Hello,

We supply machine builders with small drives that they fit into their own machines. We now need an electric linear actuator for flaps, hatches and machine adjustments, and expect to sell 3,000 a year. It should be a middle-priced product: cost matters, but a unit that fails inside a customer's machine costs us more.

It must push and pull 2,500 N over a 200 mm stroke at about 15 mm/s, for up to 10 percent of the time, and hold that load with the power off. The supply is three-phase, 400 V, 50 Hz, laid out for a 150 W motor. The builder's cabinet reverses it by spring-return buttons or a 15 s timer. So it will be driven against its ends every day, and now and then against a jammed flap, which must not see more than 4,000 N. The cable is fixed: 11 mm thick, with six cores, two of them for a motor protection contact.

The unit hangs between two forks with parallel 16 mm pins. The fixed fork is 25 mm wide inside and the moving one 31 mm; their cheeks have a 20 mm radius round the pins. Retracted, the pins may be no more than 480 mm apart. In the plane in which the unit swings, nothing may stand more than 85 mm from the line between the pins. Beside that plane there is 175 mm on one side and 45 mm on the other, not counting the cable.

One fitter hangs it alone, so it may weigh no more than 6.5 kg. It works among dust and splashing water and needs IP54.

It will be built by a maker of small electric drives, who has no hobs for special gears and no thread grinder.

# The design

## What the load asks of 150 W

At 2,500 N and 15 mm/s the rod delivers 38 W. A two-pole 150 W motor turns at about 2,750 rpm and gives 0.52 N m, so the drive may lose much of its power but must bring the speed down a long way. I size the structure for 3,400 N, the force at which the drive is to let go. The pins keep the load in line, so from the side the rod sees only the unit's own weight and what its tilt in the guides adds.

## Fitting a motor between pins 480 mm apart

A motor in line behind the screw adds its 115 mm to a chain that is already 430 mm long: 545 mm, too much. A motor beside the tube fits, but needs at least two spur stages and another shaft for the same reduction. A worm does it in one stage, with the motor square to the tube.

The motor must then lie along the pins. In the swing plane its end, 154 mm from the tube's axis, would break the 85 mm limit; along the pins it has 175 mm. Its axis lies 31 mm above the tube's, which puts the top of the motor 75.8 mm from the pin line.

## From motor to thrust

A one-start worm and a 24-tooth wheel turn a two-start Tr 18 x 8 screw: 2,750 / 60 / 24 x 8 = 15.3 mm/s. With efficiencies estimated at 53 percent in the worm and 55 in the screw, 0.52 x 24 x 0.53 = 6.6 N m reaches the screw, and 6.6 x 2π x 0.55 / 0.008 = 2,850 N reaches the rod.

A ball screw would waste less, but costs more than 10 percent duty justifies. A single-start screw on the same wheel would halve the speed.

The worm is cut on the 42CrMo4 motor shaft, hardened and polished, since there is no thread grinder. The throated bronze wheel is bought, since there is no hob for it. The bronze nut carries about 3 MPa: 2,500 N / (π x 16 x 2 mm x 8 turns). The screw's root is 13.5 mm. Even if all 630 mm between the extended pins were no stiffer than that, the unit would buckle only at about 8,300 N.

## Driven against its ends, and holding there

Limit switches need cores that the cable does not have, and do not see a flap that jams halfway. Instead the wheel is pinched between two wet friction linings by three disc springs. At a friction of 0.07 it slips at 2 x 0.07 x 3,540 N x 15.6 mm = 7.7 N m; the nut is set to 7.8 N m by measured torque, which the springs can reach at any friction from 0.04 up. That is about 3,400 N at the rod, and 5.8 N m is needed at rated load. The clutch sits behind the worm, so the rotor's inertia cannot hammer the flap. Steel rings on the screw end the travel.

The drive nut drags the front ring the way its locknut unscrews. If that nut let go, the rod could run off the screw and drop the flap, and locking compound alone is too little to trust with that. A 2 mm spring pin through ring and screw therefore keeps the ring from turning. Even the clutch's full torque would put only 7.8 N m / 12 mm = 650 N on each of the pin's two shear planes, which bear 1,400 N each. The locknut keeps its compound and still takes the thrust at the stop, but no longer the drag.

A stroke takes 13.1 s, so a 15 s timer makes the clutch slip for 1.9 s at about 94 W (7.8 N m x 12 rad/s).

Neither worm nor screw is trusted to lock. Without any friction, 2,500 N puts 2,500 x 0.008 / 2π / 24 = 0.13 N m on the rotor. A spring-applied brake of 0.2 N m on the motor shaft holds it.

## Where the thrust goes

Two 7201 angular contact bearings, back to back behind the wheel, take thrust both ways. In push they press through a shim on the rear eye's spigot, straight to the pin. In pull they press on a shoulder in the housing, and four M5 screws carry 850 N each at 3,400 N. The guide tube carries no thrust, so two M4 screws hold it.

The rod is a 30 mm chromed C45 tube that slides over the screw. A bonded steel plug fills its tip, so the pin bears on nearly the full 30 mm, at about 8 MPa. Two ribs inside the tube run in slots of the nut and stop it turning; at slip each takes about 200 N.

## Keeping water out while the rod pumps air

Each stroke displaces π/4 x 30² x 200 = 141 cm³. In a closed gear room that would load the shaft seal, so an M8 membrane vent opens beside the clutch. The flow is 0.65 l/min, and the vent passes 1 l/min at 70 mbar. A wiper closes the tube's mouth, O-rings seal the gear housing's joints with tube, eye, neck cap and motor, and a lip seal keeps grease out of the motor.

## A motor that comes apart

The stator is shrunk into an aluminium band and slides into a cast shell and end cover; four M3 tie screws clamp the band between them. The stator therefore draws off cold and lays open the screws that hold the shell. There is no fan: the castings shed the heat, and a thermal switch in the winding opens at 120 °C.

The terminal box has six posts and an earth screw. Three posts take the phases, two the thermal switch and one the star point. The cores lie in loops, so the lid can be wired lying beside its base. No cable moves with the rod.

## Making 3,000 a year

Gear housing, shell, end cover and terminal base are die-cast in A380. That volume can carry the dies, and casting gives the bosses, pads and pockets that would otherwise be milled. It asks for draft and even walls, with machining left to seats, faces and holes. The tube is an extrusion, which forms the ribs along with the wall. The lid is moulded in flame-retardant PA6-GF30, the gaskets are die-cut, and the rest is turned or laser-cut. Bearings, brake, motor core, seals and springs are bought.

## Assembly and service

The clutch is stacked, run in and set on the bench. Screw, clutch, nut and rod enter the housing from the front; bearings, locknut, shim and eye follow from behind. Then come the tube, the shell, the worm shaft wound into mesh, the stator and cover, and last the terminal box. The motor opens from its end. The clutch can be reset only by taking the unit apart.

## Check against the brief

- **2,500 N both ways:** to be tested. The 14 percent margin rests on estimated efficiencies.
- **200 mm, 15 mm/s, 150 W at 400 V:** met by calculation, at 15.3 mm/s.
- **Holding without power:** met by calculation, 0.2 N m against 0.13; the clutch sees 3.2 N m of its 7.8.
- **At most 4,000 N on a jam:** to be tested. About 3,400 N is expected, but a screw with less friction pushes harder: at 66 percent efficiency, 7.8 x 2π x 0.66 / 0.008 = 4,040 N. Its lowest friction must be measured before release, and the slip torque lowered to suit.
- **10 percent duty, including daily slipping:** to be tested for motor and clutch heat.
- **Pins at most 480 mm apart:** met, 430 mm.
- **Room of 85, 175 and 45 mm:** met, with 75.8, 154 and 36.5 mm.
- **Forks:** met. The eye is 24 mm wide and the rod 30 mm. Retracted, the moving fork's cheeks clear the wiper's lip by 2.5 mm.
- **Cable:** met; the gland takes 6 to 12 mm.
- **6.5 kg:** estimated at 5 to 5.7 kg, to be weighed.
- **IP54:** to be tested, above all at the stator band's two joints, which close metal on metal without a seal. Both need a sealing compound, which is not specified yet.
- **Middle price:** not costed; dies and bought parts must be quoted first.
- **Few failures in service:** not shown. Nut, worm wheel and linings need an endurance run, for a number of strokes that the buyer must name.

Three weak spots stay open. Fully out, the rod is guided over only 48.5 mm between the middles of bush and nut flange. Its tilt under thrust must be worked out; a longer overlap could use the 50 mm still free between the pins. The ribs have about 1.5 degrees of play each way, so a fork with less freedom takes the screw's torque first, up to 7.8 N m. If the buyer's forks cannot bear that, the rod needs a swivel end. The clutch must not slip for long, which leaves the timer or the operator's thumb as part of its protection. How long it stands 94 W must be measured, and the buyer asked for a time limit on the buttons too.

design.py (build123d, millimetres) builds the pieces and their assembly, and ends with product, the parts list, where each made piece names the folder of its shop programs. Its other words: bodies: what moves as one, the first standing still; joins: how the copies of a body hold; joints: a tree, each at 0 in the pose drawn; flexible: thin and springy; stops: copies that meet at the end of a range; couples: gears, screws, belts and cables; cables: drawn only; order: each copy with the way it comes from, and how far; show: about six seconds of the product at work; stands: false if it is held, hung or bolted down; mounted: what a wall, door or bench holds; yearly: how many are made in a year; spec: the ratings, loads, sizes and flows of such a product; drives: what moves each axis; tools: tool points with their payload. Part 1 of 2:

FILE: design.py
"""Push-rod actuator, 2,500 N over 200 mm: three-phase brake motor, 24:1 worm stage, slip clutch and trapezoidal screw."""
import math

from build123d import *


# The rod runs toward -X, the motor points toward -Y, and their axes cross at x = y = 0.
# Round pieces are built about their own Z. A profile lists its corners as
# (diameter, z), (diameter, z, chamfer) or (diameter, z, 0, radius); a groove is (diameter, z, width).

# ---------------------------------------------------------------- ratings
STROKE, THRUST, SLIP_THRUST = 200, 2500, 3400
MOTOR_RPM, MOTOR_WATTS, VOLTS = 2750, 150, 400
CLOSED_LENGTH, STROKE_LEFT = 430, 12  # between the pins, and the travel that the rod as drawn has left to go out

# ---------------------------------------------------------------- fits and fasteners
SLIDE_FIT, RUNNING_FIT, PRESS_FIT, BEARING_FIT = 0.04, 0.05, 0.04, 0.01
SHRINK_FIT = 0.09  # the aluminium band on the stator, which loses 0.06 of it when hot
PITCH = {3: 0.5, 4: 0.7, 5: 0.8, 8: 1.25}
CLEARANCE_D = {3: 3.4, 4: 4.5, 5: 5.5}
DOWEL_D, DOWEL_SEAT_D = 3, 2.98  # ISO 2338 m6, and the undersize reamer that gives it a press fit in the castings
KEY_W, KEY_DEPTH = 4, 2.5  # DIN 6885 A
SINK_D = {3: 6.72, 4: 8.96}  # ISO 10642
CORD, CORD_GLAND, CORD_GROOVE = 1.5, 1.15, 2  # O-ring cord, its squeezed height and its groove's width
GASKET_T, GASKET_GAP = 1.5, 1.2

# Ball bearings: bore, outside, width
THRUST_BEARING, FIXED_BEARING, TAIL_BEARING, TIP_BEARING = (12, 32, 10), (15, 35, 11), (10, 30, 9), (10, 26, 8)

# ---------------------------------------------------------------- worm stage
# A DIN 3975 pair of form ZA with line contact: about 210 MPa on the flanks at the rated thrust, where CuSn12 bears 425.
# The throated wheel needs a hob of the worm's own size, and is bought from a gear maker's standard series
# The worm's hardened flanks are polished in place of thread grinding
# Gears, clutch and screw run in lithium grease.
MODULE, TEETH, PRESSURE_ANGLE, BACKLASH = 1.75, 24, 20, 0.15
WORM_CENTRES, WORM_PITCH_D, WORM_LENGTH = 31, 17.5, 26
LEAD_ANGLE = math.degrees(math.asin(MODULE / WORM_PITCH_D))
WORM_LEAD = math.pi * MODULE / math.cos(math.radians(LEAD_ANGLE))
WORM_D, WORM_ROOT_D = WORM_PITCH_D + 2 * MODULE, WORM_PITCH_D - 2.5 * MODULE
WORM_ROOT_W = WORM_LEAD / 2 + BACKLASH - 2.5 * MODULE * math.tan(math.radians(PRESSURE_ANGLE))
WHEEL_PITCH_D = TEETH * WORM_LEAD / math.pi
WHEEL_D, WHEEL_W = 49, 12
THROAT_R, HOB_R = WORM_PITCH_D / 2 - MODULE, WORM_PITCH_D / 2 + 1.25 * MODULE  # about the worm's axis: the wheel's tips and its roots

# ---------------------------------------------------------------- gear housing; its own frame is the product's, on the tube's axis
BARREL_D, BARREL_MID_D, BARREL_FRONT, BARREL_BACK = 64, 65.5, -50, 20
AXIS_Z = BARREL_MID_D / 2
NOSE_D, NOSE_END = 41, 47.5
TUBE_SEAT_D, TUBE_SEAT_END, TUBE_SCREW_X, TUBE_TAP_DEPTH = 55, -24, -42, 6.6
WHEEL_ROOM_D, WHEEL_ROOM_END, BULKHEAD_D = 53, 15, 27.5
THRUST_X, EYE_PCD, EYE_BOSS_D, EYE_TAP_DEPTH = 21, 43, 10.5, 11.5
DOWEL_BOSS_D, EYE_DOWEL_L, EYE_DOWEL_IN, BOSS_CORE_D, BOSS_CORE_L = 7.5, 10, 6, 5, 16
FLANGE_D, FLANGE_Y, FLANGE_T = 84, -39, 5.5
NECK_D, NECK_END, RING_D, RING_END, RIM_D, RIM_END = 36, 16, 42, 23, 50, 33
RING_PAD_D, RING_PAD_TOP = 45, 11
DISH_D, DISH_T, WEB_TOP = 71, 12, 15
SPIGOT_D, SPIGOT_L = 42, 9.5
SEAL = (22, 32, 5.5)
SEAL_Y, WORM_ROOM_D, TIP_Y = FLANGE_Y + SPIGOT_L + 0.5, 28, 20
MOUNT_PCD, MOUNT_TAP_DEPTH, FLANGE_SEAL_D = 60, 8, 78.5
# Pockets: radius, width, arc, depth, angles
FLANGE_POCKETS, WEB_POCKET, RIM_POCKETS = (28.5, 7.5, 53, 9.5, (0, 90, 180, 270)), (35.8, 3, 24, 6.5, (229,)), (19, 5, 74, 6, (30, 150, 270))
CAP_PCD, CAP_T, CAP_SPIGOT_L, CAP_TAP_DEPTH = 36, 3.5, 4.7, 8
TIE_PCD, LUG_D, LUG_BLEND, LUG_SINK_D = 95, 10, 2.5, 4.4
# The rod draws air in and drives it out, so tube and gear room breathe through a membrane vent. It sits on a spot face
# beside the slow clutch, clear of the grease that the worm throws
VENT_X, VENT_SEAT_R, VENT_SEAT_D = -17, 31.3, 16
VENT_THREAD, VENT_THREAD_L, VENT_AF, VENT_HEAD_L, VENT_BORE = 8, 6, 12, 5, 4

BARREL = [(0, BARREL_FRONT), (BARREL_D, BARREL_FRONT, 0, 1), (BARREL_MID_D, 0), (BARREL_D + 0.7, BARREL_BACK, 0, 4),
          (NOSE_D + 1, BARREL_BACK, 0, 2), (NOSE_D, NOSE_END), (0, NOSE_END)]
NECK = [(0, FLANGE_Y), (FLANGE_D, FLANGE_Y), (FLANGE_D, FLANGE_Y + FLANGE_T, 0, 1.5), (DISH_D, FLANGE_Y + FLANGE_T + 0.5, 0, 1.5),
        (DISH_D - 3, FLANGE_Y + DISH_T, 0, 2), (SPIGOT_D + 2, FLANGE_Y + DISH_T + 2, 0, 3), (NECK_D, FLANGE_Y + 2 * DISH_T, 0, 5),
        (NECK_D, NECK_END, 0, 1), (RING_D, NECK_END + 0.5, 0, 1), (RING_D, RING_END, 0, 1), (RIM_D, RING_END + 0.5, 0, 1),
        (RIM_D, RIM_END), (0, RIM_END)]
BARREL_BORE = [(0, BARREL_FRONT), (TUBE_SEAT_D + 2, BARREL_FRONT), (TUBE_SEAT_D, BARREL_FRONT + 1), (TUBE_SEAT_D, TUBE_SEAT_END),
               (WHEEL_ROOM_D, TUBE_SEAT_END), (WHEEL_ROOM_D - 1.6, WHEEL_ROOM_END, 0, 1.5), (BULKHEAD_D - 0.6, WHEEL_ROOM_END),
               (BULKHEAD_D, THRUST_X), (THRUST_BEARING[1], THRUST_X), (THRUST_BEARING[1], NOSE_END - 0.8), (THRUST_BEARING[1] + 1.6, NOSE_END), (0, NOSE_END)]
NECK_BORE = [(0, FLANGE_Y), (SPIGOT_D + 1.6, FLANGE_Y), (SPIGOT_D, FLANGE_Y + 0.8), (SPIGOT_D, SEAL_Y), (SEAL[1], SEAL_Y, 0.5),
             (SEAL[1], SEAL_Y + SEAL[2]), (WORM_ROOM_D + 0.4, SEAL_Y + SEAL[2]), (WORM_ROOM_D - 1.4, TIP_Y - 0.5), (TIP_BEARING[1], TIP_Y - 0.5),
             (TIP_BEARING[1], RIM_END - 0.6), (TIP_BEARING[1] + 1.2, RIM_END), (0, RIM_END)]

CAP = [(0, -CAP_T), (RIM_D, -CAP_T, 0.8), (RIM_D, 0), (TIP_BEARING[1] - SLIDE_FIT, 0), (TIP_BEARING[1] - SLIDE_FIT, CAP_SPIGOT_L, 0.4),
       (20, CAP_SPIGOT_L), (20, 0.5), (0, 0.5)]
CAP_GROOVE = (TIP_BEARING[1] - 2 * CORD_GLAND, 1.2, CORD_GROOVE)

# ---------------------------------------------------------------- motor; z runs from the flange toward the motor's end
SHELL_END_D, SHELL_L, SHELL_WALL, SHELL_ROOM_D = 89, 45, 3.5, 76.5
SHELL_PAD_W, SHELL_LUG_L, BOX_PAD_H, BOX_PAD_Z = 31, 9.5, 44.7, 5
BAND_D, BAND_L, BAND_PIN_D, BAND_PIN_L, BAND_PIN_Z = 85, 20, 1.6, 5, 4.5
COVER_Z = SHELL_L + BAND_L
COVER_D, COVER_L, COVER_RIM_L, COVER_DISC_D, COVER_WALL = 81.8, 50, 7.5, 74.5, 3.5
COVER_PAD_W, COVER_PAD_H, COVER_PAD_L, COVER_PAD_RUN, COVER_LUG_L = 27, 43.3, 42.5, 3, 8.5
COVER_HUB_D, COVER_HUB_Z, COVER_SEAT_END, COVER_RIB_T, COVER_RIB_Z = 37, 30, 42, 2.5, 37
STATOR_D, STATOR_BORE, STACK_L, STACK_Z, AIR_GAP, SLOTS = 80, 40, 45, 25, 0.25, 18
WINDING_D, WINDING_BORE, WINDING_L, SLOT_R, SLOT_W = 70, 44, 12.5, (23.5, 30), 5
ROTOR_BORE, CAGE_RING_L = 14, 5
SWITCH_SIZE, SWITCH_R, SWITCH_Z, SWITCH_ANGLE = (7, 10, 3.5), 29, 10.2, 154
RETAINER_W, RETAINER_CORNER, RETAINER_BORE, RETAINER_T, RETAINER_LAND_D = 52, 5, 29, 2, 71
# The stator is shrunk into its band alone. It slides into shell and cover, the tie screws clamp the band between them,
# and a dowel in the shell clocks it by a notch in the laminations. It draws off cold, which lays the shell's screws open
STATOR_SEAT_D, STATOR_NOTCH, STATOR_PIN_Z, STATOR_PIN_R, STATOR_PIN_L = STATOR_D + SLIDE_FIT, (3.2, 2), 38, 38.5, 6
# Spring-applied brake, 0.2 N m, drawn released. The rated load puts 0.13 N m on the rotor even if screw and worm have no friction
BRAKE_D, BRAKE_L, BRAKE_FLANGE_T, BRAKE_HUB_D, BRAKE_DISC_D, BRAKE_DISC_T, BRAKE_GAP = 38, 13, 2, 21, 33, 2, 0.1
BRAKE_Z, BRAKE_KEY_L, BRAKE_KEY_Z = SHELL_WALL + RETAINER_T, 8, 10
BRAKE_COIL, RECTIFIER_SIZE, RECTIFIER_R, RECTIFIER_Z = (26, 36, 6, 5.5), (4.5, 9, 4), 22, 3
WAVE_D, WAVE_BORE, WAVE_T, WAVE_GAP = 29.5, 24, 0.3, 1.5
FIXED_Z = SHELL_WALL - FIXED_BEARING[2]
TAIL_Z = COVER_Z + COVER_SEAT_END - WAVE_GAP - TAIL_BEARING[2]
WORM_Z, TIP_Z = FLANGE_Y, FLANGE_Y - TIP_Y
LEAD_HOLE_D, LEAD_HOLE_Z, BASE_SCREW_Z, BASE_SCREW_PITCH = 8, 14.5, 20, 18

SHELL_OUTSIDE = [(SPIGOT_D - SLIDE_FIT, -SPIGOT_L, 0.6), (SPIGOT_D - SLIDE_FIT, 0), (FLANGE_D, 0, 0.8), (SHELL_END_D, SHELL_L)]
SHELL_SEAT_Z = STACK_Z - 0.5
SHELL_INSIDE = [(STATOR_SEAT_D, SHELL_L, 0.5), (STATOR_SEAT_D, SHELL_SEAT_Z), (SHELL_ROOM_D, SHELL_SEAT_Z),
                (SHELL_ROOM_D - 1.5, SHELL_WALL, 0, 1.5), (FIXED_BEARING[1], SHELL_WALL, 0.5), (FIXED_BEARING[1], FIXED_Z),
                (RETAINER_BORE, FIXED_Z), (RETAINER_BORE, -SPIGOT_L)]
BAND = [(STATOR_D - SHRINK_FIT, 0, 0.5), (BAND_D, 0, 0.2), (BAND_D, BAND_L, 0.2), (STATOR_D - SHRINK_FIT, BAND_L, 0.5)]
COVER_SEAT_L, COVER_FLOOR = STACK_Z + STACK_L + 0.5 - COVER_Z, COVER_L - COVER_WALL
COVER_OUTSIDE = [(BAND_D + 0.2, 0), (BAND_D - 0.2, COVER_RIM_L, 0, 0.6), (COVER_D, COVER_RIM_L, 0, 0.8), (COVER_D - 1.2, COVER_L - 0.6, 0, 2.5),
                 (COVER_DISC_D + 0.6, COVER_L - 0.6), (COVER_DISC_D, COVER_L), (0, COVER_L)]
COVER_INSIDE = [(0, COVER_FLOOR), (WAVE_BORE - 1, COVER_FLOOR, 0, 1), (WAVE_BORE - 0.5, COVER_SEAT_END), (TAIL_BEARING[1], COVER_SEAT_END),
                (TAIL_BEARING[1], COVER_HUB_Z, 0.5), (COVER_HUB_D, COVER_HUB_Z, 0, 1), (COVER_HUB_D + 1.4, COVER_FLOOR, 0, 1.5),
                (SHELL_ROOM_D - 2, COVER_FLOOR, 0, 2), (SHELL_ROOM_D, COVER_SEAT_L), (STATOR_SEAT_D, COVER_SEAT_L), (STATOR_SEAT_D, 0, 0.5)]

# Worm shaft, from the tip bearing to the tail bearing
WORM_NECK_D, COLLAR_Z = 13, -18
SHAFT_FROM, SHAFT_TO = TIP_Z - TIP_BEARING[2], TAIL_Z + TAIL_BEARING[2]
TIP_SEAT_D, FIXED_SEAT_D, TAIL_SEAT_D = (b[0] + BEARING_FIT for b in (TIP_BEARING, FIXED_BEARING, TAIL_BEARING))
ROTOR_SEAT_D = ROTOR_BORE + PRESS_FIT
SHAFT = [(0, SHAFT_FROM), (TIP_SEAT_D, SHAFT_FROM, 0.5), (TIP_SEAT_D, TIP_Z), (WORM_NECK_D, TIP_Z, 0.3),
         (WORM_NECK_D, WORM_Z - WORM_LENGTH / 2), (WORM_D, WORM_Z - WORM_LENGTH / 2, 1.5), (WORM_D, WORM_Z + WORM_LENGTH / 2),
         (WORM_NECK_D, WORM_Z + WORM_LENGTH / 2), (WORM_NECK_D, COLLAR_Z), (SEAL[0], COLLAR_Z, 1), (SEAL[0], FIXED_Z, 1),
         (FIXED_SEAT_D, FIXED_Z), (FIXED_SEAT_D, STACK_Z, 0.1), (ROTOR_SEAT_D, STACK_Z), (ROTOR_SEAT_D, STACK_Z + STACK_L, 0.25),
         (WORM_NECK_D, STACK_Z + STACK_L), (WORM_NECK_D, TAIL_Z, 0.3), (TAIL_SEAT_D, TAIL_Z), (TAIL_SEAT_D, SHAFT_TO, 0.5), (0, SHAFT_TO)]
SHAFT_GROOVE = (14.3, SHELL_WALL, 1.1)  # DIN 471, 15 x 1
CENTRE_D = 4  # 60 degree centre holes

# ---------------------------------------------------------------- slip clutch; z is the product's x
JOURNAL_D, JOURNAL_PITCH = THRUST_BEARING[0], 1.25
HUB_D, HUB_PITCH, HUB_FRONT, HUB_FLATS, HUB_FLANGE_T, HUB_COLLAR_D = 20, 1, -31, 17.5, 6, 17.5
LINING_D, LINING_T, PLATE_T = 40, 2, 4
# Three DIN 2093 A40 in series, free height 3.15, the first with its outer rim on the plate: 3,540 N as fitted, 6,540 N at most.
# In grease, 2 faces x 0.07 x 3,540 N x 15.6 mm slip at 7.8 N m; the rated thrust needs 5.8. The nut is set by the slip torque
# of the greased and run-in pack, which the springs reach with any friction from 0.04 up.
SPRINGS, SPRING_BORE, SPRING_T, SPRING_FITTED = 3, 20.4, 2.25, 2.8
CLUTCH_NUT_D, CLUTCH_NUT_L = 32, 9.6
KEY_L, KEY_X, KEYWAY_TO = 20, 1, 7.8
HUB_FLANGE_X = WHEEL_W / 2 + LINING_T
PLATE_X = -HUB_FLANGE_X - PLATE_T
CLUTCH_NUT_X = PLATE_X - SPRINGS * SPRING_FITTED
HUB_THREAD_END, HUB_FLATS_END = CLUTCH_NUT_X + 1.5, -HUB_FLANGE_X + 1
HUB = [(JOURNAL_D, HUB_FRONT, 0.4), (HUB_D, HUB_FRONT, 0.7), (HUB_D, HUB_THREAD_END), (HUB_D - RUNNING_FIT, HUB_THREAD_END),
       (HUB_D - RUNNING_FIT, HUB_FLANGE_X), (LINING_D, HUB_FLANGE_X, 0.3), (LINING_D, HUB_FLANGE_X + HUB_FLANGE_T, 0.5),
       (HUB_COLLAR_D, HUB_FLANGE_X + HUB_FLANGE_T), (HUB_COLLAR_D, THRUST_X, 0.3), (JOURNAL_D, THRUST_X, 0.4)]
WHEEL = [(HUB_D, -WHEEL_W / 2, 0.5), (WHEEL_D, -WHEEL_W / 2, 0.8), (WHEEL_D, WHEEL_W / 2, 0.8), (HUB_D, WHEEL_W / 2, 0.5)]

# ---------------------------------------------------------------- lead screw Tr 18 x 8 P4, ISO 2902, and its nut
SCREW_D, SCREW_PITCH, STARTS, FLANK_ANGLE, CREST_GAP, FLANK_PLAY = 18, 4, 2, 30, 0.25, 0.15
LEAD = STARTS * SCREW_PITCH
SCREW_ROOT_D, NUT_BORE, NUT_ROOT_D = SCREW_D - SCREW_PITCH - 2 * CREST_GAP, SCREW_D - SCREW_PITCH, SCREW_D + 2 * CREST_GAP
THREAD_ROOT_W = SCREW_PITCH / 2 + FLANK_PLAY / 2 - (SCREW_PITCH / 2 + 2 * CREST_GAP) * math.tan(math.radians(FLANK_ANGLE / 2))
STOP_D, STOP_BORE, STOP_T = 23, 12.1, 4
STOP_PIN_D, STOP_PIN_L = 2, 20  # ISO 8752, through the front ring and the screw: it keeps the drive nut's drag off the locknut
LOCKNUT_AF, LOCKNUT_HEX_T, LOCKNUT_T, LOCKNUT_THREAD_L = 18, 10.8, 14.4, 17  # ISO 10511, tightened to 12 N m
GUIDE_D, GUIDE_L, GUIDE_PIN_D = 24.6, 10, 10
NUT_L, NUT_D, NUT_HUB_L, NUT_FLANGE_L, ROD_THREAD_D, ROD_PITCH = 32, 42.8, 2, 12, 27, 1  # the flange clears the extruded bore by 0.6 a side
THREAD_BACK = HUB_FRONT - STOP_T
THREAD_FRONT = THREAD_BACK - STROKE - NUT_L
NUT_X = THREAD_FRONT + STROKE_LEFT
LOCKNUT_X, SHIM_T = THRUST_X + 2 * THRUST_BEARING[2], 0.5  # the shim, picked by depth gauge, takes up the outer rings' end play
EYE_X = LOCKNUT_X + SHIM_T
GUIDE_BACK = THREAD_FRONT - STOP_T - LOCKNUT_THREAD_L
GUIDE_GROOVE = (9.6, GUIDE_BACK - GUIDE_L - 1.4, 1.1)  # DIN 471, 10 x 1
SCREW_FRONT, SCREW_BACK = GUIDE_BACK - GUIDE_L - 4, LOCKNUT_X + LOCKNUT_THREAD_L
THRUST_SEAT_D, HUB_SEAT_D = JOURNAL_D, JOURNAL_D - 0.02
SCREW = [(0, SCREW_FRONT), (GUIDE_PIN_D, SCREW_FRONT, 0.5), (GUIDE_PIN_D, GUIDE_BACK), (JOURNAL_D, GUIDE_BACK, 0.6), (JOURNAL_D, THREAD_FRONT),
         (SCREW_D, THREAD_FRONT, 0.5), (SCREW_D, THREAD_BACK, 0.5), (HUB_SEAT_D, THREAD_BACK), (HUB_SEAT_D, THRUST_X - 1), (THRUST_SEAT_D, THRUST_X - 1),
         (THRUST_SEAT_D, SCREW_BACK, 1), (0, SCREW_BACK)]
SCREW_RELIEFS = [(10.2, THREAD_FRONT - STOP_T - 1.5, 2), (10.2, LOCKNUT_X - 1, 2.5)]
STOP = [(STOP_BORE, 0, 0.5), (STOP_D, 0, 0.4), (STOP_D, STOP_T, 0.4), (STOP_BORE, STOP_T, 0.5)]
GUIDE = [(GUIDE_PIN_D + 0.2, 0, 0.2), (GUIDE_D, 0, 1), (GUIDE_D, GUIDE_L, 1), (GUIDE_PIN_D + 0.2, GUIDE_L, 0.2)]
NUT_SPIGOT_L = NUT_L - NUT_HUB_L - NUT_FLANGE_L
NUT = [(NUT_BORE, 0, 0.5), (ROD_THREAD_D, 0, 0.7), (ROD_THREAD_D, NUT_SPIGOT_L), (NUT_D, NUT_SPIGOT_L, 0.8), (NUT_D, NUT_L - NUT_HUB_L, 0.8),
       (ROD_THREAD_D, NUT_L - NUT_HUB_L), (ROD_THREAD_D, NUT_L, 0.5), (NUT_BORE, NUT_L, 0.5)]
NUT_RELIEF = (ROD_THREAD_D - 1.5, NUT_SPIGOT_L - 2, 2)

# ---------------------------------------------------------------- push rod and guide tube; z runs back from the tip and the mouth
ROD_D, ROD_TIP, PIN_D, PIN_Z, PIN_SINK_D = 30, -538, 16, 12, 18  # the pin holes are 16 H9
ROD_BORE, PLUG_D, PLUG_L, ROD_THREAD_L = 25, 25.5, 26, 19
PLUG_RECESS = 1
ROD_L = NUT_X + NUT_SPIGOT_L - ROD_TIP
ROD_GROUND_D = ROD_D - 0.08  # leaves room for the chrome
ROD = [(PLUG_D, 0, 0.4), (ROD_GROUND_D, 0, 1), (ROD_GROUND_D, ROD_L, 0.4), (ROD_THREAD_D, ROD_L), (ROD_THREAD_D, ROD_L - ROD_THREAD_L),
       (ROD_THREAD_D - ROD_PITCH, ROD_L - ROD_THREAD_L), (ROD_THREAD_D - ROD_PITCH, ROD_L - ROD_THREAD_L - 3), (ROD_BORE, ROD_L - ROD_THREAD_L - 3),
       (ROD_BORE, PLUG_L), (PLUG_D, PLUG_L)]
# The plug is bonded in while a mandrel holds its hole in line with the rod's, so the pin bears on both: 8 MPa at the slip thrust
PLUG = [(0, PLUG_RECESS), (PLUG_D - RUNNING_FIT, PLUG_RECESS, 0.3), (PLUG_D - RUNNING_FIT, PLUG_L - 0.2, 0.8), (0, PLUG_L - 0.2)]
TUBE_D, TUBE_MOUTH, MOUTH_D = 56, -313, 45
TUBE_BORE, RIB_W, RIB_R, RIB_PLAY = 44, 6, 18, 1
WIPER_L, WIPER_LIP_D, WIPER_LIP_L = 7, 36, 2.5
MOUTH_GROOVE, MOUTH_CLIP_T, BUSH_L = (47.5, 9, 2), 1.75, 21  # DIN 472, 45 x 1.75
TUBE_L, TUBE_SEAT_Z = TUBE_SEAT_END - TUBE_MOUTH, BARREL_FRONT - TUBE_MOUTH
BUSH_Z = MOUTH_GROOVE[1] + MOUTH_GROOVE[2]
TUBE_OUTSIDE = [(TUBE_D, 0, 0.8), (TUBE_D, TUBE_SEAT_Z), (TUBE_SEAT_D - RUNNING_FIT, TUBE_SEAT_Z), (TUBE_SEAT_D - RUNNING_FIT, TUBE_L, 0.5)]
MOUTH_BORE = [(0, 0), (MOUTH_D + 1, 0), (MOUTH_D, 0.5), (MOUTH_D, BUSH_Z + BUSH_L), (0, BUSH_Z + BUSH_L)]
TUBE_GROOVE = (TUBE_SEAT_D - 2 * CORD_GLAND, TUBE_SEAT_Z + 2, CORD_GROOVE)
BUSH = [(ROD_D + 0.2, 0, 0.8), (MOUTH_D + PRESS_FIT, 0, 0.5), (MOUTH_D + PRESS_FIT, BUSH_L, 1), (ROD_D + 0.2, BUSH_L, 1)]

# ---------------------------------------------------------------- rear eye; z runs back from the thrust bearings
# Its spigot closes the bearing seat, four screws hold its flange, and a dowel sets its pin parallel to the rod's.
EYE_D, EYE_FLATS, EYE_FLANGE_D, EYE_FLANGE_T, EYE_SHOULDER_Z, EYE_END, EYE_HOLLOW_D, EYE_HOLLOW_L = 32, 24, 54, 6, 26, 14, 26, 20
EYE_PIN_Z = ROD_TIP + PIN_Z + STROKE - STROKE_LEFT + CLOSED_LENGTH - EYE_X
EYE_L, EYE_FLANGE_Z, EYE_SPIGOT_D, EYE_DOWEL_HOLE_D = EYE_PIN_Z + EYE_END, NOSE_END - EYE_X, THRUST_BEARING[1] - SLIDE_FIT, DOWEL_D + 0.05
EYE_SCREW_Z = EYE_FLANGE_Z + EYE_FLANGE_T
EYE = [(EYE_HOLLOW_D, 0, 0.3), (EYE_SPIGOT_D, 0, 0.5), (EYE_SPIGOT_D, EYE_FLANGE_Z), (EYE_FLANGE_D, EYE_FLANGE_Z, 0.4), (EYE_FLANGE_D, EYE_SCREW_Z, 0.6),
       (EYE_D, EYE_SCREW_Z), (EYE_D, EYE_L, 4), (0, EYE_L), (0, EYE_HOLLOW_L), (EYE_HOLLOW_D, EYE_HOLLOW_L)]
EYE_GROOVE = (THRUST_BEARING[1] - 2 * CORD_GLAND, 1.8, CORD_GROOVE)

# ---------------------------------------------------------------- terminal box; z rises from the lid's joint, x runs along the motor
BOX_W, BOX_CORNER, BOX_X, BOX_Z, BOX_DRAFT = 60, 4.5, -55, 36.5, 2
BOX_SCREW_PITCH = BOX_W - 2 * BOX_CORNER
BASE_T, BASE_CORNER, LID_H, LID_EDGE, NOTCH_R, NOTCH_Z = 7, 2.7, 27, 2.5, 5.8, 23
BASE_FLOOR, RIM_W, LID_WALL, COLUMN_R, STANDOFF_R = -3, 3.5, 2.5, 6.5, 4
FOOT_Z, FOOT_FROM, FOOT_TO, FOOT_W, FOOT_CORNER = BOX_PAD_H + GASKET_GAP + BOX_X, -29.5, 8, 32, 3
LEAD_HOLE_X, BASE_SCREW_X = LEAD_HOLE_Z - BOX_Z, BASE_SCREW_Z - BOX_Z
# A window leaves the base's gasket a narrow frame round the board's screw holes, with room to bulge
GASKET_LAND, WINDOW_CORNER = 3, 2
WINDOW_FROM, WINDOW_TO, WINDOW_W = BASE_SCREW_X + STANDOFF_R + GASKET_LAND, FOOT_TO - GASKET_LAND, FOOT_W - 2 * GASKET_LAND
BOARD_SIZE, BOARD_X, BOARD_SCREW_PITCH, BOARD_GRIP = (25, 40, 9), 0, 14, 3
POST_PITCH, POST_L, POST_ROOT = (15, 14), 10, 5
EARTH_AT, EARTH_BOSS_D, EARTH_Z = (20, -14), 8, 3
GLAND_Z, ENLARGER_D, ENLARGER_L, ENLARGER_THREAD, GLAND_THREAD, GLAND_PITCH = 12.5, 22, 11, 16, 20, 1.5
GLAND_AF, GLAND_HEX_L, GLAND_NUT_D, GLAND_L, GLAND_BORE = 24, 5.5, 26, 30, 12.2
GLAND_SEAL, ENLARGER_THREAD_L, GLAND_LOCKNUT_T, SLEEVE_BORE, SLEEVE_L = (16, 19, 9), 6, 3, 6.8, 15
CABLE_D, CABLE_BORE, CABLE_OUT, CABLE_SAG, CORE_D, WIRE_D = 11, 7.8, 23, 18, 2.4, 1.5


# ================================================================ features
UP = (Align.CENTER, Align.CENTER, Align.MIN)


def chamfered(profile):
    """The corners (diameter, z) of a closed profile, with its chamfers worked in."""
    corners = []
    for before, (d, z, *edge), after in zip(profile[-1:] + profile[:-1], profile, profile[1:] + profile[:1]):
        if not edge or not edge[0]:
            corners.append((d, z))
            continue
        for d_next, z_next, *_ in (before, after):
            share = edge[0] / math.hypot((d_next - d) / 2, z_next - z)
            corners.append((d + (d_next - d) * share, z + (z_next - z) * share))
    return corners


def section(profile, plane=Plane.XZ):
    """The half section of a round piece."""
    with BuildSketch(plane) as half:
        Polygon(*[(d / 2, z) for d, z in chamfered(profile)], align=None)
        for d, z, _, radius in (corner for corner in profile if len(corner) == 4):
            fillet(half.vertices().sort_by_distance((d / 2, z, 0))[0], radius)
    return half.sketch


def ring(bore, d, z, width):
    return section([(bore, z), (d, z), (d, z + width), (bore, z + width)])


def groove(size, out_to=100):
    """The section of a groove, from its floor to the open side."""
    return ring(size[0], out_to, *size[1:])


def drill_depth(d, tap_depth):
    return tap_depth + 2 * PITCH[d]


def tapped(d, depth):
    """A blind tapped hole along -Z, with its drilled run-out."""
    core, bottom = d - PITCH[d], drill_depth(d, depth)
    with BuildPart() as hole:
        revolve(section([(0, 0), (d, 0), (d, -depth), (core, -depth), (core, -bottom), (0, -bottom - 0.18 * core)]), Axis.Z)
    return hole.part


def countersunk(d, depth):
    """A clearance hole along -Z for a countersunk screw whose head lies at z = 0."""
    with BuildPart() as hole:
        revolve(section([(0, 1), (SINK_D[d] + 2, 1), (CLEARANCE_D[d], (CLEARANCE_D[d] - SINK_D[d]) / 2), (CLEARANCE_D[d], -depth), (0, -depth)]), Axis.Z)
    return hole.part


def centre_hole():
    with BuildPart() as hole:
        revolve(section([(0, 0), (CENTRE_D, 0), (0, -CENTRE_D / 2 / math.tan(math.radians(30)))]), Axis.Z)
    return hole.part


def thread_turn(root_d, open_d, root_w, angle, lead):
    """One right-handed turn of a thread's groove; it starts on +X with its middle at z = 0."""
    open_w = root_w + abs(open_d - root_d) * math.tan(math.radians(angle / 2))
    flanks = section([(root_d, -root_w / 2), (open_d, -open_w / 2), (open_d, open_w / 2), (root_d, root_w / 2)])
    with BuildLine() as path:
        Helix(lead, lead, root_d / 2)
    with BuildPart() as turn:
        sweep(flanks, path.line, is_frenet=True)
    return turn.part


def circle_of(pcd, count, start):
    """Places (x, y) on a pitch circle."""
    return [(pcd / 2 * math.cos(a), pcd / 2 * math.sin(a)) for a in (math.radians(start + 360 * k / count) for k in range(count))]


def grid_of(x_pitch, y_pitch, x=0):
    return [(x + i * x_pitch / 2, j * y_pitch / 2) for i in ((-1, 1) if x_pitch else (0,)) for j in (-1, 1)]


TIE_HOLES, MOUNT_HOLES, CAP_HOLES = circle_of(TIE_PCD, 4, 45), circle_of(MOUNT_PCD, 4, 45), circle_of(CAP_PCD, 3, 90)
EYE_HOLES, EYE_DOWEL = circle_of(EYE_PCD, 4, 45), (0, EYE_PCD / 2)
BOX_HOLES, BASE_HOLES = grid_of(BOX_SCREW_PITCH, BOX_SCREW_PITCH), grid_of(0, BASE_SCREW_PITCH, BASE_SCREW_X)
BOARD_HOLES = grid_of(0, BOARD_SCREW_PITCH, BOARD_X)
POSTS = [(i * POST_PITCH[0] / 2, j * POST_PITCH[1]) for i in (1, -1) for j in (-1, 0, 1)]
ALONG_BARREL = Plane(origin=(0, 0, 0), x_dir=(0, 0, -1), z_dir=(0, -1, 0))
ALONG_NECK, NECK_AXIS = Plane.XY.offset(WORM_CENTRES), Axis((0, 0, WORM_CENTRES), (0, 1, 0))
FLANGE_FACE = Plane((0, FLANGE_Y, WORM_CENTRES), (1, 0, 0), (0, -1, 0))
RIM_FACE = Plane((0, RIM_END, WORM_CENTRES), (-1, 0, 0), (0, 1, 0))
NOSE_FACE = Plane((NOSE_END, 0, 0), (0, 1, 0), (1, 0, 0))
TUBE_SCREW_R = BARREL_D / 2


def barrel_side(x, r, side):
    """A plane on the barrel's side, facing +Y or -Y."""
    return Plane((x, side * r, 0), (1, 0, 0), (0, side, 0))


def lugs(grow, wall_d):
    """The four tie lugs, blended into the wall that carries them."""
    r, root = LUG_D / 2 + grow, (wall_d - TIE_PCD) / 2 + grow
    side = [(0, r), (root - 0.1, r + 0.4), (root - 2, r + 5.5), (-10, r + 5.5)]
    with BuildSketch() as lug:
        Circle(r)
        Polygon(*side, *[(x, -y) for x, y in side[::-1]], align=None)
        for y in (side[1][1], -side[1][1]):
            fillet(lug.vertices().sort_by_distance((side[1][0], y, 0))[0], LUG_BLEND)
    with BuildSketch() as outline:
        with PolarLocations(TIE_PCD / 2, 4, 45):
            add(lug.sketch)
    return outline.sketch


def keyway(d, z, length):
    """A key's seat on the +X side of a shaft."""
    with BuildPart() as seat:
        with BuildSketch(Plane((d / 2 - KEY_DEPTH, 0, z), (0, 0, 1), (1, 0, 0))):
            SlotOverall(length, KEY_W)
        extrude(amount=KEY_W)
    return seat.part


def pad(width, height, z, flare=1, edge=0.8):
    """The section of a flat pad that stands toward +Y on a motor casting."""
    with BuildSketch(Plane.XY.offset(z)) as outline:
        Polygon((-width / 2 - flare, 34), (width / 2 + flare, 34), (width / 2, height), (-width / 2, height), align=None)
        if edge:
            fillet(outline.vertices().group_by(Axis.Y)[-1], edge)
    return outline.sketch


def tapered(lower, upper, z_from, z_to):
    """Drafted posts between two outlines of the same kind."""
    with BuildPart() as posts:
        for face in lower.faces():
            top = upper.faces().sort_by_distance(face.center())[0]
            loft([Pos(Z=z_from) * face, Pos(Z=z_to) * top], ruled=True)
    return posts.part


# ================================================================ gear housing
def nose_bosses():
    """Drafted bosses along the nose, for the eye's screws and its dowel"""
    with BuildPart() as bosses:
        for d, places in ((EYE_BOSS_D, EYE_HOLES), (DOWEL_BOSS_D, [EYE_DOWEL])):
            with Locations(NOSE_FACE), Locations(*places):
                Cone(d / 2 + 0.5, d / 2, NOSE_END - BARREL_BACK + 1, align=(Align.CENTER, Align.CENTER, Align.MAX))
    return bosses.part


def boss_cores():
    """Drafted holes from the wheel's room that keep the roots of the screw bosses thin"""
    with BuildPart() as cores:
        with Locations(NOSE_FACE.offset(WHEEL_ROOM_END - NOSE_END)), Locations(*EYE_HOLES):
            Cone(BOSS_CORE_D / 2, BOSS_CORE_D / 2 - 0.6, BOSS_CORE_L, align=UP)
    return cores.part


def ring_pad():
    """The raised part of the neck's ring, on the side of the tube."""
    top = WORM_CENTRES + RING_PAD_TOP
    with BuildPart() as raised:
        revolve(section([(0, NECK_END + 1), (RING_PAD_D, NECK_END + 2, 0, 0.8), (RING_PAD_D, RING_END + 1), (0, RING_END + 1)], ALONG_NECK), NECK_AXIS)
        with BuildSketch(Plane.XZ):
            Polygon((-5, top + 2), (-RIM_D / 2, top), (-RIM_D / 2, 0), (-5, 0), align=None)
        extrude(amount=-RIM_END, mode=Mode.INTERSECT)
    return raised.part


def housing_body():
    """The casting's outside, parted at x = 0."""
    with BuildPart() as web:  # fills the wedge between flange and barrel
        with BuildSketch(FLANGE_FACE.offset(-2)):
            Circle(FLANGE_D / 2 - 2)
            top = WEB_TOP - WORM_CENTRES
            Polygon((-45, top - 2), (-45, -45), (BARREL_BACK - 5, -45), (BARREL_BACK - 5, top - 1), (0, top), align=None, mode=Mode.INTERSECT)
        extrude(amount=-DISH_T)
    with BuildPart() as body:
        revolve(section(BARREL, ALONG_BARREL), Axis.X)
        revolve(section(NECK, ALONG_NECK), NECK_AXIS)
        add([web.part, nose_bosses(), ring_pad()])
    return body.part


def pockets(r, width, arc, depth, angles, stock):
    """Drafted kidney pockets along -Z that keep a wall even"""
    def kidneys(width):
        with BuildSketch() as outline:
            for angle in angles:
                with BuildLine(mode=Mode.PRIVATE) as middle_line:
                    CenterArc((0, 0), r, angle - arc / 2, arc)
                SlotArc(middle_line.edge(), width)
        return outline.sketch
    return tapered(kidneys(width - 1), kidneys(width + stock / depth), -depth, stock)


def flange_pockets(stock=0):
    return [FLANGE_FACE * pockets(*size, stock) for size in (FLANGE_POCKETS, WEB_POCKET)]


def rim_pockets(stock=0):
    return RIM_FACE * pockets(*RIM_POCKETS, stock)


def make_gear_housing():
    with BuildPart() as housing:
        add(housing_body())
        revolve(section(BARREL_BORE, ALONG_BARREL), Axis.X, mode=Mode.SUBTRACT)
        revolve(section(NECK_BORE, ALONG_NECK), NECK_AXIS, mode=Mode.SUBTRACT)
        add([*flange_pockets(), rim_pockets(), boss_cores()], mode=Mode.SUBTRACT)
        with Locations(FLANGE_FACE):
            with Locations(*MOUNT_HOLES):
                add(tapped(4, MOUNT_TAP_DEPTH), mode=Mode.SUBTRACT)
            add(make_washer(FLANGE_SEAL_D - CORD_GROOVE, FLANGE_SEAL_D + CORD_GROOVE, CORD_GLAND), rotation=(180, 0, 0), mode=Mode.SUBTRACT)
        with Locations(RIM_FACE), Locations(*CAP_HOLES):
            add(tapped(3, CAP_TAP_DEPTH), mode=Mode.SUBTRACT)
        with Locations(*[barrel_side(TUBE_SCREW_X, TUBE_SCREW_R, side) for side in (-1, 1)]):
            add(countersunk(4, 6), mode=Mode.SUBTRACT)
        with Locations(barrel_side(VENT_X, VENT_SEAT_R, 1)):
            Cylinder(VENT_SEAT_D / 2, VENT_HEAD_L, align=UP, mode=Mode.SUBTRACT)
            Hole(VENT_THREAD / 2, VENT_THREAD_L)
        with Locations(NOSE_FACE):
            with Locations(*EYE_HOLES):
                add(tapped(5, EYE_TAP_DEPTH), mode=Mode.SUBTRACT)
            with Locations(EYE_DOWEL):
                Hole(DOWEL_SEAT_D / 2, EYE_DOWEL_IN + 0.6)
    return housing.part


def make_neck_cap():
    with BuildPart() as cap:
        revolve(section(CAP), Axis.Z)
        revolve(groove(CAP_GROOVE, RIM_D), Axis.Z, mode=Mode.SUBTRACT)
        with Locations(*[Location((x, y, -CAP_T), (180, 0, 0)) for x, y in CAP_HOLES]):
            add(countersunk(3, CAP_T), mode=Mode.SUBTRACT)
    return cap.part


def make_rear_eye():
    with BuildPart() as eye:
        revolve(section(EYE), Axis.Z)
        revolve(groove(EYE_GROOVE), Axis.Z, mode=Mode.SUBTRACT)
        with Locations((0, 0, EYE_SCREW_Z)):
            with Locations(*EYE_HOLES):
                Hole(CLEARANCE_D[5] / 2, EYE_FLANGE_T)
            with Locations(EYE_DOWEL):
                Hole(EYE_DOWEL_HOLE_D / 2, EYE_FLANGE_T)
        with BuildSketch(Plane.XY.offset(EYE_SHOULDER_Z)):
            with GridLocations(EYE_FLATS + EYE_D, 0, 2, 1):
                Rectangle(EYE_D, EYE_D)
        extrude(amount=EYE_L, mode=Mode.SUBTRACT)
        with Locations(Plane((EYE_FLATS / 2, 0, EYE_PIN_Z), z_dir=(1, 0, 0)), Plane((-EYE_FLATS / 2, 0, EYE_PIN_Z), z_dir=(-1, 0, 0))):
            CounterSinkHole(PIN_D / 2, PIN_D / 2 + 0.5, EYE_FLATS / 2, 90)
    return eye.part


# ================================================================ motor
def shell_trim(stock=0):
    """Lugs and pads of the motor shell; the pad on -X carries the terminal box."""
    with BuildPart() as trim:
        add(tapered(lugs(-0.3, SHELL_END_D - 0.5), lugs(0, SHELL_END_D), SHELL_L - SHELL_LUG_L, SHELL_L))
        for angle in (0, 180, 270):
            loft([Rot(Z=angle) * pad(SHELL_PAD_W - 2, FLANGE_D / 2 + 0.4, 2), Rot(Z=angle) * pad(SHELL_PAD_W, SHELL_END_D / 2 + 0.3, SHELL_L)])
        loft([Rot(Z=90) * pad(FOOT_W, BOX_PAD_H + stock, BOX_PAD_Z, edge=0), Rot(Z=90) * pad(FOOT_W + 2, BOX_PAD_H + 2.5 * stock, SHELL_L, edge=0)])
    return trim.part


def make_motor_shell():
    with BuildPart() as shell:
        revolve(section([(0, -SPIGOT_L), *SHELL_OUTSIDE, (0, SHELL_L)]), Axis.Z)
        add(shell_trim())
        revolve(section([(0, SHELL_L), (STATOR_D + 1, SHELL_L), (SHELL_INSIDE[0][0], SHELL_L - 0.5), *SHELL_INSIDE[1:], (0, -SPIGOT_L)]), Axis.Z, mode=Mode.SUBTRACT)
        with Locations(*[(x, y, SHELL_L) for x, y in TIE_HOLES]):
            CounterSinkHole(3 / 2, LUG_SINK_D / 2, SHELL_LUG_L, 90)
        with Locations(Plane((0, -SHELL_END_D / 2, STATOR_PIN_Z), z_dir=(0, -1, 0))):
            Hole(DOWEL_SEAT_D / 2, STATOR_PIN_L)
        with Locations(*[(x, y, SHELL_WALL) for x, y in MOUNT_HOLES]):
            Hole(CLEARANCE_D[4] / 2, SHELL_WALL)
        with Locations(Plane((-BOX_PAD_H, 0, BOX_Z), (0, 0, 1), (-1, 0, 0))):
            with Locations((LEAD_HOLE_X, 0)):
                Hole(LEAD_HOLE_D / 2, 10)
            with Locations(*BASE_HOLES):
                Hole(4 / 2, 10)
    return shell.part


def make_stator_band():
    with BuildPart() as band:
        revolve(section(BAND), Axis.Z)
        with Locations(Plane((0, BAND_D / 2, BAND_PIN_Z), z_dir=(0, 1, 0))):
            Hole(BAND_PIN_D / 2, BAND_PIN_L)
    return band.part


def cover_trim():
    """Lugs and pads of the end cover."""
    with BuildPart() as trim:
        add(tapered(lugs(0, BAND_D + 0.2), lugs(-0.3, BAND_D + 0.2), 0, COVER_LUG_L))
        for angle in range(0, 360, 90):
            loft([Rot(Z=angle) * outline for outline in (pad(COVER_PAD_W + 1, COVER_PAD_H, 0, 2), pad(COVER_PAD_W - 1, COVER_PAD_H - 1, COVER_PAD_L, 2),
                                                         pad(COVER_PAD_W - 4, COVER_PAD_H - 5.5, COVER_PAD_L + COVER_PAD_RUN, 2))], ruled=True)
    return trim.part


def cover_ribs():
    """Four ribs from the bearing hub to the wall"""
    def ribs(thickness):
        with BuildSketch() as outline:
            with PolarLocations((COVER_HUB_D + SHELL_ROOM_D) / 4, 4, 45):
                Rectangle((SHELL_ROOM_D - COVER_HUB_D) / 2 + 1, thickness)
        return outline.sketch
    return tapered(ribs(COVER_RIB_T), ribs(COVER_RIB_T + 1), COVER_RIB_Z, COVER_FLOOR + 0.5)


def make_end_cover():
    with BuildPart() as cover:
        revolve(section([(0, 0), *COVER_OUTSIDE]), Axis.Z)
        add(cover_trim())
        revolve(section([*COVER_INSIDE[:-1], (COVER_INSIDE[-1][0], 0.5), (STATOR_D + 1, 0), (0, 0)]), Axis.Z, mode=Mode.SUBTRACT)
        add(cover_ribs())
        with Locations(*[(x, y, COVER_LUG_L) for x, y in TIE_HOLES]):
            Hole(CLEARANCE_D[3] / 2, COVER_LUG_L)
    return cover.part


def mount_plate(bore):
    """A square that the shell's four screws pass."""
    with BuildSketch() as outline:
        RectangleRounded(RETAINER_W, RETAINER_W, RETAINER_CORNER)
        Circle(bore / 2, mode=Mode.SUBTRACT)
        with Locations(*MOUNT_HOLES):
            Circle(CLEARANCE_D[4] / 2, mode=Mode.SUBTRACT)
    return outline.sketch


def make_bearing_retainer():
    with BuildPart() as retainer:
        extrude(mount_plate(RETAINER_BORE), RETAINER_T)
    return retainer.part


def make_worm_shaft():
    turn = thread_turn(WORM_ROOT_D, WORM_D + 0.4, WORM_ROOT_W, 2 * PRESSURE_ANGLE, WORM_LEAD)
    with BuildPart() as worm:
        revolve(section([(0, SHAFT[4][1]), *SHAFT[4:8], (0, SHAFT[7][1])]), Axis.Z)
        with Locations(*[Location((0, 0, WORM_Z + k * WORM_LEAD), 90) for k in range(-4, 4)]):
            add(turn, mode=Mode.SUBTRACT)
    with BuildPart() as shaft:
        revolve(section(SHAFT[:5] + SHAFT[7:]), Axis.Z)
        revolve(groove(SHAFT_GROOVE), Axis.Z, mode=Mode.SUBTRACT)
        add(keyway(FIXED_BEARING[0], BRAKE_KEY_Z, BRAKE_KEY_L), mode=Mode.SUBTRACT)
        with Locations(Pos(Z=SHAFT_TO), Location((0, 0, SHAFT_FROM), (180, 0, 0))):
            add(centre_hole(), mode=Mode.SUBTRACT)
        add(worm.part)
    return shaft.part


# ================================================================ clutch and screw
def hob_cut(radius, z, side):
    """The point of the wheel's plane z that the hob's flank cuts at this radius of its own."""
    slope, per_radian, y = math.tan(math.radians(PRESSURE_ANGLE)), WORM_LEAD / (2 * math.pi), math.sqrt(radius ** 2 - z ** 2)
    along = side * (WORM_LEAD / 4 + BACKLASH / 2 - (radius - WORM_PITCH_D / 2) * slope) + per_radian * math.atan2(z, y)
    lean = side * slope * y / radius + per_radian * z / radius ** 2
    touch = (WHEEL_PITCH_D / 2 - WORM_CENTRES + y) / lean
    return Vector(WORM_CENTRES - y, touch).rotate(Axis.Z, math.degrees(2 * (along - touch) / WHEEL_PITCH_D))


def tooth_gap(z):
    """The section of one gap on +X, as a hob of the worm's own form leaves it."""
    root_r, flanks = WORM_CENTRES - math.sqrt(HOB_R ** 2 - z ** 2), []
    for side in (-1, 1):
        last = next(r for r in (HOB_R - k / 100 for k in range(500)) if hob_cut(r, z, side).length > WHEEL_D / 2 + 0.1)
        flanks.append([hob_cut(HOB_R + (last - HOB_R) * k / 5, z, side) for k in range(6)])
    left, right = flanks
    with BuildSketch(Plane.XY.offset(z)) as gap:
        with BuildLine():
            Spline(*left)
            Spline(*right)
            ThreePointArc(left[0], (left[0] + right[0]).normalized() * root_r, right[0])
            Polyline(left[-1], 0.6 * (left[-1] + right[-1]), right[-1])
        make_face()
    return gap.sketch

def make_worm_wheel():
    with BuildPart() as gap:
        loft([tooth_gap(k * (WHEEL_W / 2 + 0.3) / 3) for k in range(-3, 4)])
    with BuildPart() as wheel:
        revolve(section(WHEEL), Axis.Z)
        Torus(WORM_CENTRES, THROAT_R, mode=Mode.SUBTRACT)
        with PolarLocations(0, TEETH, 90):
            add(gap.part, mode=Mode.SUBTRACT)
    return wheel.part


def make_clutch_hub():
    with BuildPart() as hub:
        revolve(section(HUB), Axis.Z)
        with BuildSketch(Plane.XY.offset(HUB_FRONT)):  # flats for the pressure plate
            with GridLocations(0, HUB_FLATS + HUB_D, 1, 2):
                Rectangle(HUB_D, HUB_D)
        extrude(amount=HUB_FLATS_END - HUB_FRONT, mode=Mode.SUBTRACT)
        with BuildSketch(Plane.XY.offset(HUB_FRONT)):
            Rectangle(KEYWAY_TO, KEY_W, align=(Align.MIN, Align.CENTER))
        extrude(amount=THRUST_X - HUB_FRONT, mode=Mode.SUBTRACT)
    return hub.part


PLATE_BORE, PLATE_FLATS = HUB_D + 0.3, HUB_FLATS + 0.3


def make_pressure_plate():
    with BuildPart() as plate:
        Cylinder(LINING_D / 2, PLATE_T, align=UP)
        with BuildSketch():
            Circle(PLATE_BORE / 2)
            Rectangle(LINING_D, PLATE_FLATS, mode=Mode.INTERSECT)
        extrude(amount=PLATE_T, mode=Mode.SUBTRACT)
    return plate.part


def make_lead_screw():
    turn = thread_turn(SCREW_ROOT_D, SCREW_D + 0.4, THREAD_ROOT_W, FLANK_ANGLE, LEAD)
    with BuildPart() as screw:
        revolve(section(SCREW), Axis.Z)
        with Locations(*[Location((0, 0, z), 90) for z in range(THREAD_FRONT - LEAD, THREAD_BACK + SCREW_PITCH, SCREW_PITCH)]):
            add(turn, mode=Mode.SUBTRACT)
        for size in (*SCREW_RELIEFS, GUIDE_GROOVE):
            revolve(groove(size), Axis.Z, mode=Mode.SUBTRACT)
        add(keyway(JOURNAL_D, KEY_X, KEY_L), mode=Mode.SUBTRACT)
        with Locations((0, 0, THREAD_FRONT - STOP_T / 2)):
            Cylinder(STOP_PIN_D / 2, SCREW_D, rotation=(90, 0, 0), mode=Mode.SUBTRACT)
        with Locations(Pos(Z=SCREW_BACK), Location((0, 0, SCREW_FRONT), (180, 0, 0))):
            add(centre_hole(), mode=Mode.SUBTRACT)
    return screw.part


def make_drive_nut():
    turn = thread_turn(NUT_ROOT_D, NUT_BORE - 0.4, THREAD_ROOT_W, FLANK_ANGLE, LEAD)
    with BuildPart() as nut:
        revolve(section(NUT), Axis.Z)
        with Locations(*[Location((0, 0, z + SCREW_PITCH / 2), 90) for z in range(-LEAD - SCREW_PITCH, NUT_L, SCREW_PITCH)]):
            add(turn, mode=Mode.SUBTRACT)
        revolve(groove(NUT_RELIEF), Axis.Z, mode=Mode.SUBTRACT)
        with BuildSketch(Plane.XY.offset(NUT_SPIGOT_L)):  # slots for the tube's ribs
            with PolarLocations(RIB_R - 1 + NUT_D / 2, 2):
                RectangleRounded(NUT_D, RIB_W + RIB_PLAY, 2)
        extrude(amount=NUT_FLANGE_L, mode=Mode.SUBTRACT)
    return nut.part


def make_round(profile):
    with BuildPart() as piece:
        revolve(section(profile), Axis.Z)
    return piece.part


def make_stop_ring():
    """One ring serves both ends; only the front one is pinned."""
    with BuildPart() as stop:
        revolve(section(STOP), Axis.Z)
        with Locations((0, 0, STOP_T / 2)):
            Cylinder(STOP_PIN_D / 2, STOP_D + 2, rotation=(90, 0, 0), mode=Mode.SUBTRACT)
    return stop.part


def make_tip_guide():
    return make_round(GUIDE)


# ================================================================ rod and tube
def make_push_rod():
    with BuildPart() as rod:
        revolve(section(ROD), Axis.Z)
        with Locations(*[Plane((side * ROD_D / 2, 0, PIN_Z), z_dir=(side, 0, 0)) for side in (-1, 1)]):
            CounterSinkHole(PIN_D / 2, PIN_SINK_D / 2, ROD_D / 2, 90)
    return rod.part


def make_rod_plug():
    with BuildPart() as plug:
        revolve(section(PLUG), Axis.Z)
        with Locations((0, 0, PIN_Z)):
            Cylinder(PIN_D / 2, ROD_D, rotation=(0, 90, 0), mode=Mode.SUBTRACT)
    return plug.part


def tube_hollow():
    """The extruded bore, with two ribs that keep the nut from turning"""
    with BuildSketch() as hollow:
        Circle(TUBE_BORE / 2)
        with PolarLocations(RIB_R + TUBE_BORE / 2, 2):
            RectangleRounded(TUBE_BORE, RIB_W, 1, mode=Mode.SUBTRACT)
    return hollow.sketch


def make_guide_tube():
    with BuildPart() as tube:
        revolve(section([(0, 0), *TUBE_OUTSIDE, (0, TUBE_L)]), Axis.Z)
        extrude(tube_hollow(), TUBE_L, mode=Mode.SUBTRACT)
        revolve(section(MOUTH_BORE), Axis.Z, mode=Mode.SUBTRACT)
        revolve(groove(MOUTH_GROOVE, 0), Axis.Z, mode=Mode.SUBTRACT)
        revolve(groove(TUBE_GROOVE), Axis.Z, mode=Mode.SUBTRACT)
        with Locations(*[Plane((side * TUBE_SEAT_D / 2, 0, TUBE_SCREW_X - TUBE_MOUTH), z_dir=(side, 0, 0)) for side in (-1, 1)]):
            add(tapped(4, TUBE_TAP_DEPTH), mode=Mode.SUBTRACT)  # blind, in the ribs
    return tube.part


def make_guide_bush():
    return make_round(BUSH)


# ================================================================ terminal box
BOX_SLOPE = math.tan(math.radians(BOX_DRAFT))


def box_outline(inset, z=0, column_r=0, corner=BOX_CORNER):
    """The box's square, drawn in by inset; column_r spares the four screw columns."""
    with BuildSketch(Plane.XY.offset(z)) as outline:
        RectangleRounded(BOX_W - 2 * inset, BOX_W - 2 * inset, max(corner - inset, 0.5))
        if column_r:
            with Locations(*BOX_HOLES):
                Circle(column_r, mode=Mode.SUBTRACT)
            fillet(outline.vertices(), 1)
    return outline.sketch


def foot_outline(inset=0, z=0):
    with BuildSketch(Plane.XY.offset(z)) as outline:
        with Locations(((FOOT_FROM + FOOT_TO) / 2, 0)):
            RectangleRounded(FOOT_TO - FOOT_FROM - 2 * inset, FOOT_W - 2 * inset, FOOT_CORNER - inset)
    return outline.sketch


def base_outline(inset, z):
    """The box's square with its corners cut off."""
    with BuildSketch(Plane.XY.offset(z)) as outline:
        Rectangle(BOX_W - 2 * inset, BOX_W - 2 * inset)
        chamfer(outline.vertices(), BASE_CORNER)
        fillet(outline.vertices(), 1)
    return outline.sketch


def base_casting():
    with BuildPart() as base:
        loft([base_outline(BASE_T * BOX_SLOPE, -BASE_T), base_outline(0, 0)])
        loft([foot_outline(0.2, FOOT_Z), foot_outline(0, -BASE_T)])
        loft([box_outline(RIM_W + 0.3, BASE_FLOOR, COLUMN_R + 0.8), box_outline(RIM_W, 0, COLUMN_R + 0.5)], mode=Mode.SUBTRACT)
        with Locations(*[(x, y, FOOT_Z - GASKET_GAP) for x, y in BASE_HOLES]):  # stand-offs: they limit the gasket's squeeze and earth the motor
            Cone(STANDOFF_R - 0.1, STANDOFF_R, GASKET_GAP, align=UP)
        with Locations((*EARTH_AT, BASE_FLOOR)):
            Cone(EARTH_BOSS_D / 2 + 0.3, EARTH_BOSS_D / 2, EARTH_Z - BASE_FLOOR, align=UP)
        with Locations((LEAD_HOLE_X, 0, FOOT_Z)):
            Cone(LEAD_HOLE_D / 2, LEAD_HOLE_D / 2 + 0.35, BASE_FLOOR - FOOT_Z, align=UP, mode=Mode.SUBTRACT)
    return base.part


EARTH_TAP_DEPTH = 6.5


def make_terminal_base():
    with BuildPart() as base:
        add(base_casting())
        with Locations(*BOX_HOLES, *BOARD_HOLES):
            Hole(4 / 2, -FOOT_Z)
        with Locations(*BASE_HOLES):
            Hole(CLEARANCE_D[4] / 2, GASKET_GAP - FOOT_Z)
        with Locations((*EARTH_AT, EARTH_Z)):
            add(tapped(4, EARTH_TAP_DEPTH), mode=Mode.SUBTRACT)
    return base.part


GLAND_FACE = Plane((BOX_W / 2 - (GLAND_Z - GASKET_GAP) * BOX_SLOPE, 0, GLAND_Z), (0, 1, 0), (1, 0, BOX_SLOPE))


def lid_room():
    """The lid's inside; the columns widen under the screws' notches."""
    inset = lambda z: LID_WALL + (z - GASKET_GAP) * BOX_SLOPE
    step, top = NOTCH_Z - LID_WALL, LID_H - LID_WALL
    with BuildPart() as room:
        loft([box_outline(inset(GASKET_GAP), GASKET_GAP, COLUMN_R - 0.5), box_outline(inset(step), step, COLUMN_R)])
        loft([box_outline(inset(step), step, NOTCH_R + 2), box_outline(inset(top), top, NOTCH_R + 2.2)])
    return room.part


def lid_body():
    """The lid's outside, with its notches and the stand-offs that limit the gasket's squeeze."""
    with BuildPart() as lid:
        loft([box_outline(0, GASKET_GAP), box_outline((LID_H - GASKET_GAP) * BOX_SLOPE, LID_H)])
        fillet(lid.edges().group_by(Axis.Z)[-1], LID_EDGE)
        for x, y in BOX_HOLES:
            with BuildSketch(Plane.XY.offset(NOTCH_Z)):
                with Locations((x + math.copysign(NOTCH_R, x), y + math.copysign(NOTCH_R, y))):
                    RectangleRounded(4 * NOTCH_R, 4 * NOTCH_R, NOTCH_R)
            extrude(amount=LID_H - NOTCH_Z, taper=-BOX_DRAFT, mode=Mode.SUBTRACT)
        with Locations(*BOX_HOLES):
            Cone(STANDOFF_R - 0.1, STANDOFF_R, GASKET_GAP, align=UP)
    return lid.part


def lid_screw_holes():
    with BuildPart() as holes:
        with Locations(*BOX_HOLES):
            Cone(CLEARANCE_D[4] / 2 + 0.2, CLEARANCE_D[4] / 2 - 0.05, NOTCH_Z, align=UP)
    return holes.part


GLAND_HOLE_D, GLAND_HOLE = ENLARGER_THREAD + 0.5, Plane(GLAND_FACE.origin, z_dir=(1, 0, 0))


def make_terminal_lid():
    with BuildPart() as lid:
        add(lid_body())
        add([lid_room(), lid_screw_holes()], mode=Mode.SUBTRACT)
        with Locations(GLAND_HOLE):
            Cylinder(GLAND_HOLE_D / 2, 2 * LID_WALL + 2, mode=Mode.SUBTRACT)
    return lid.part
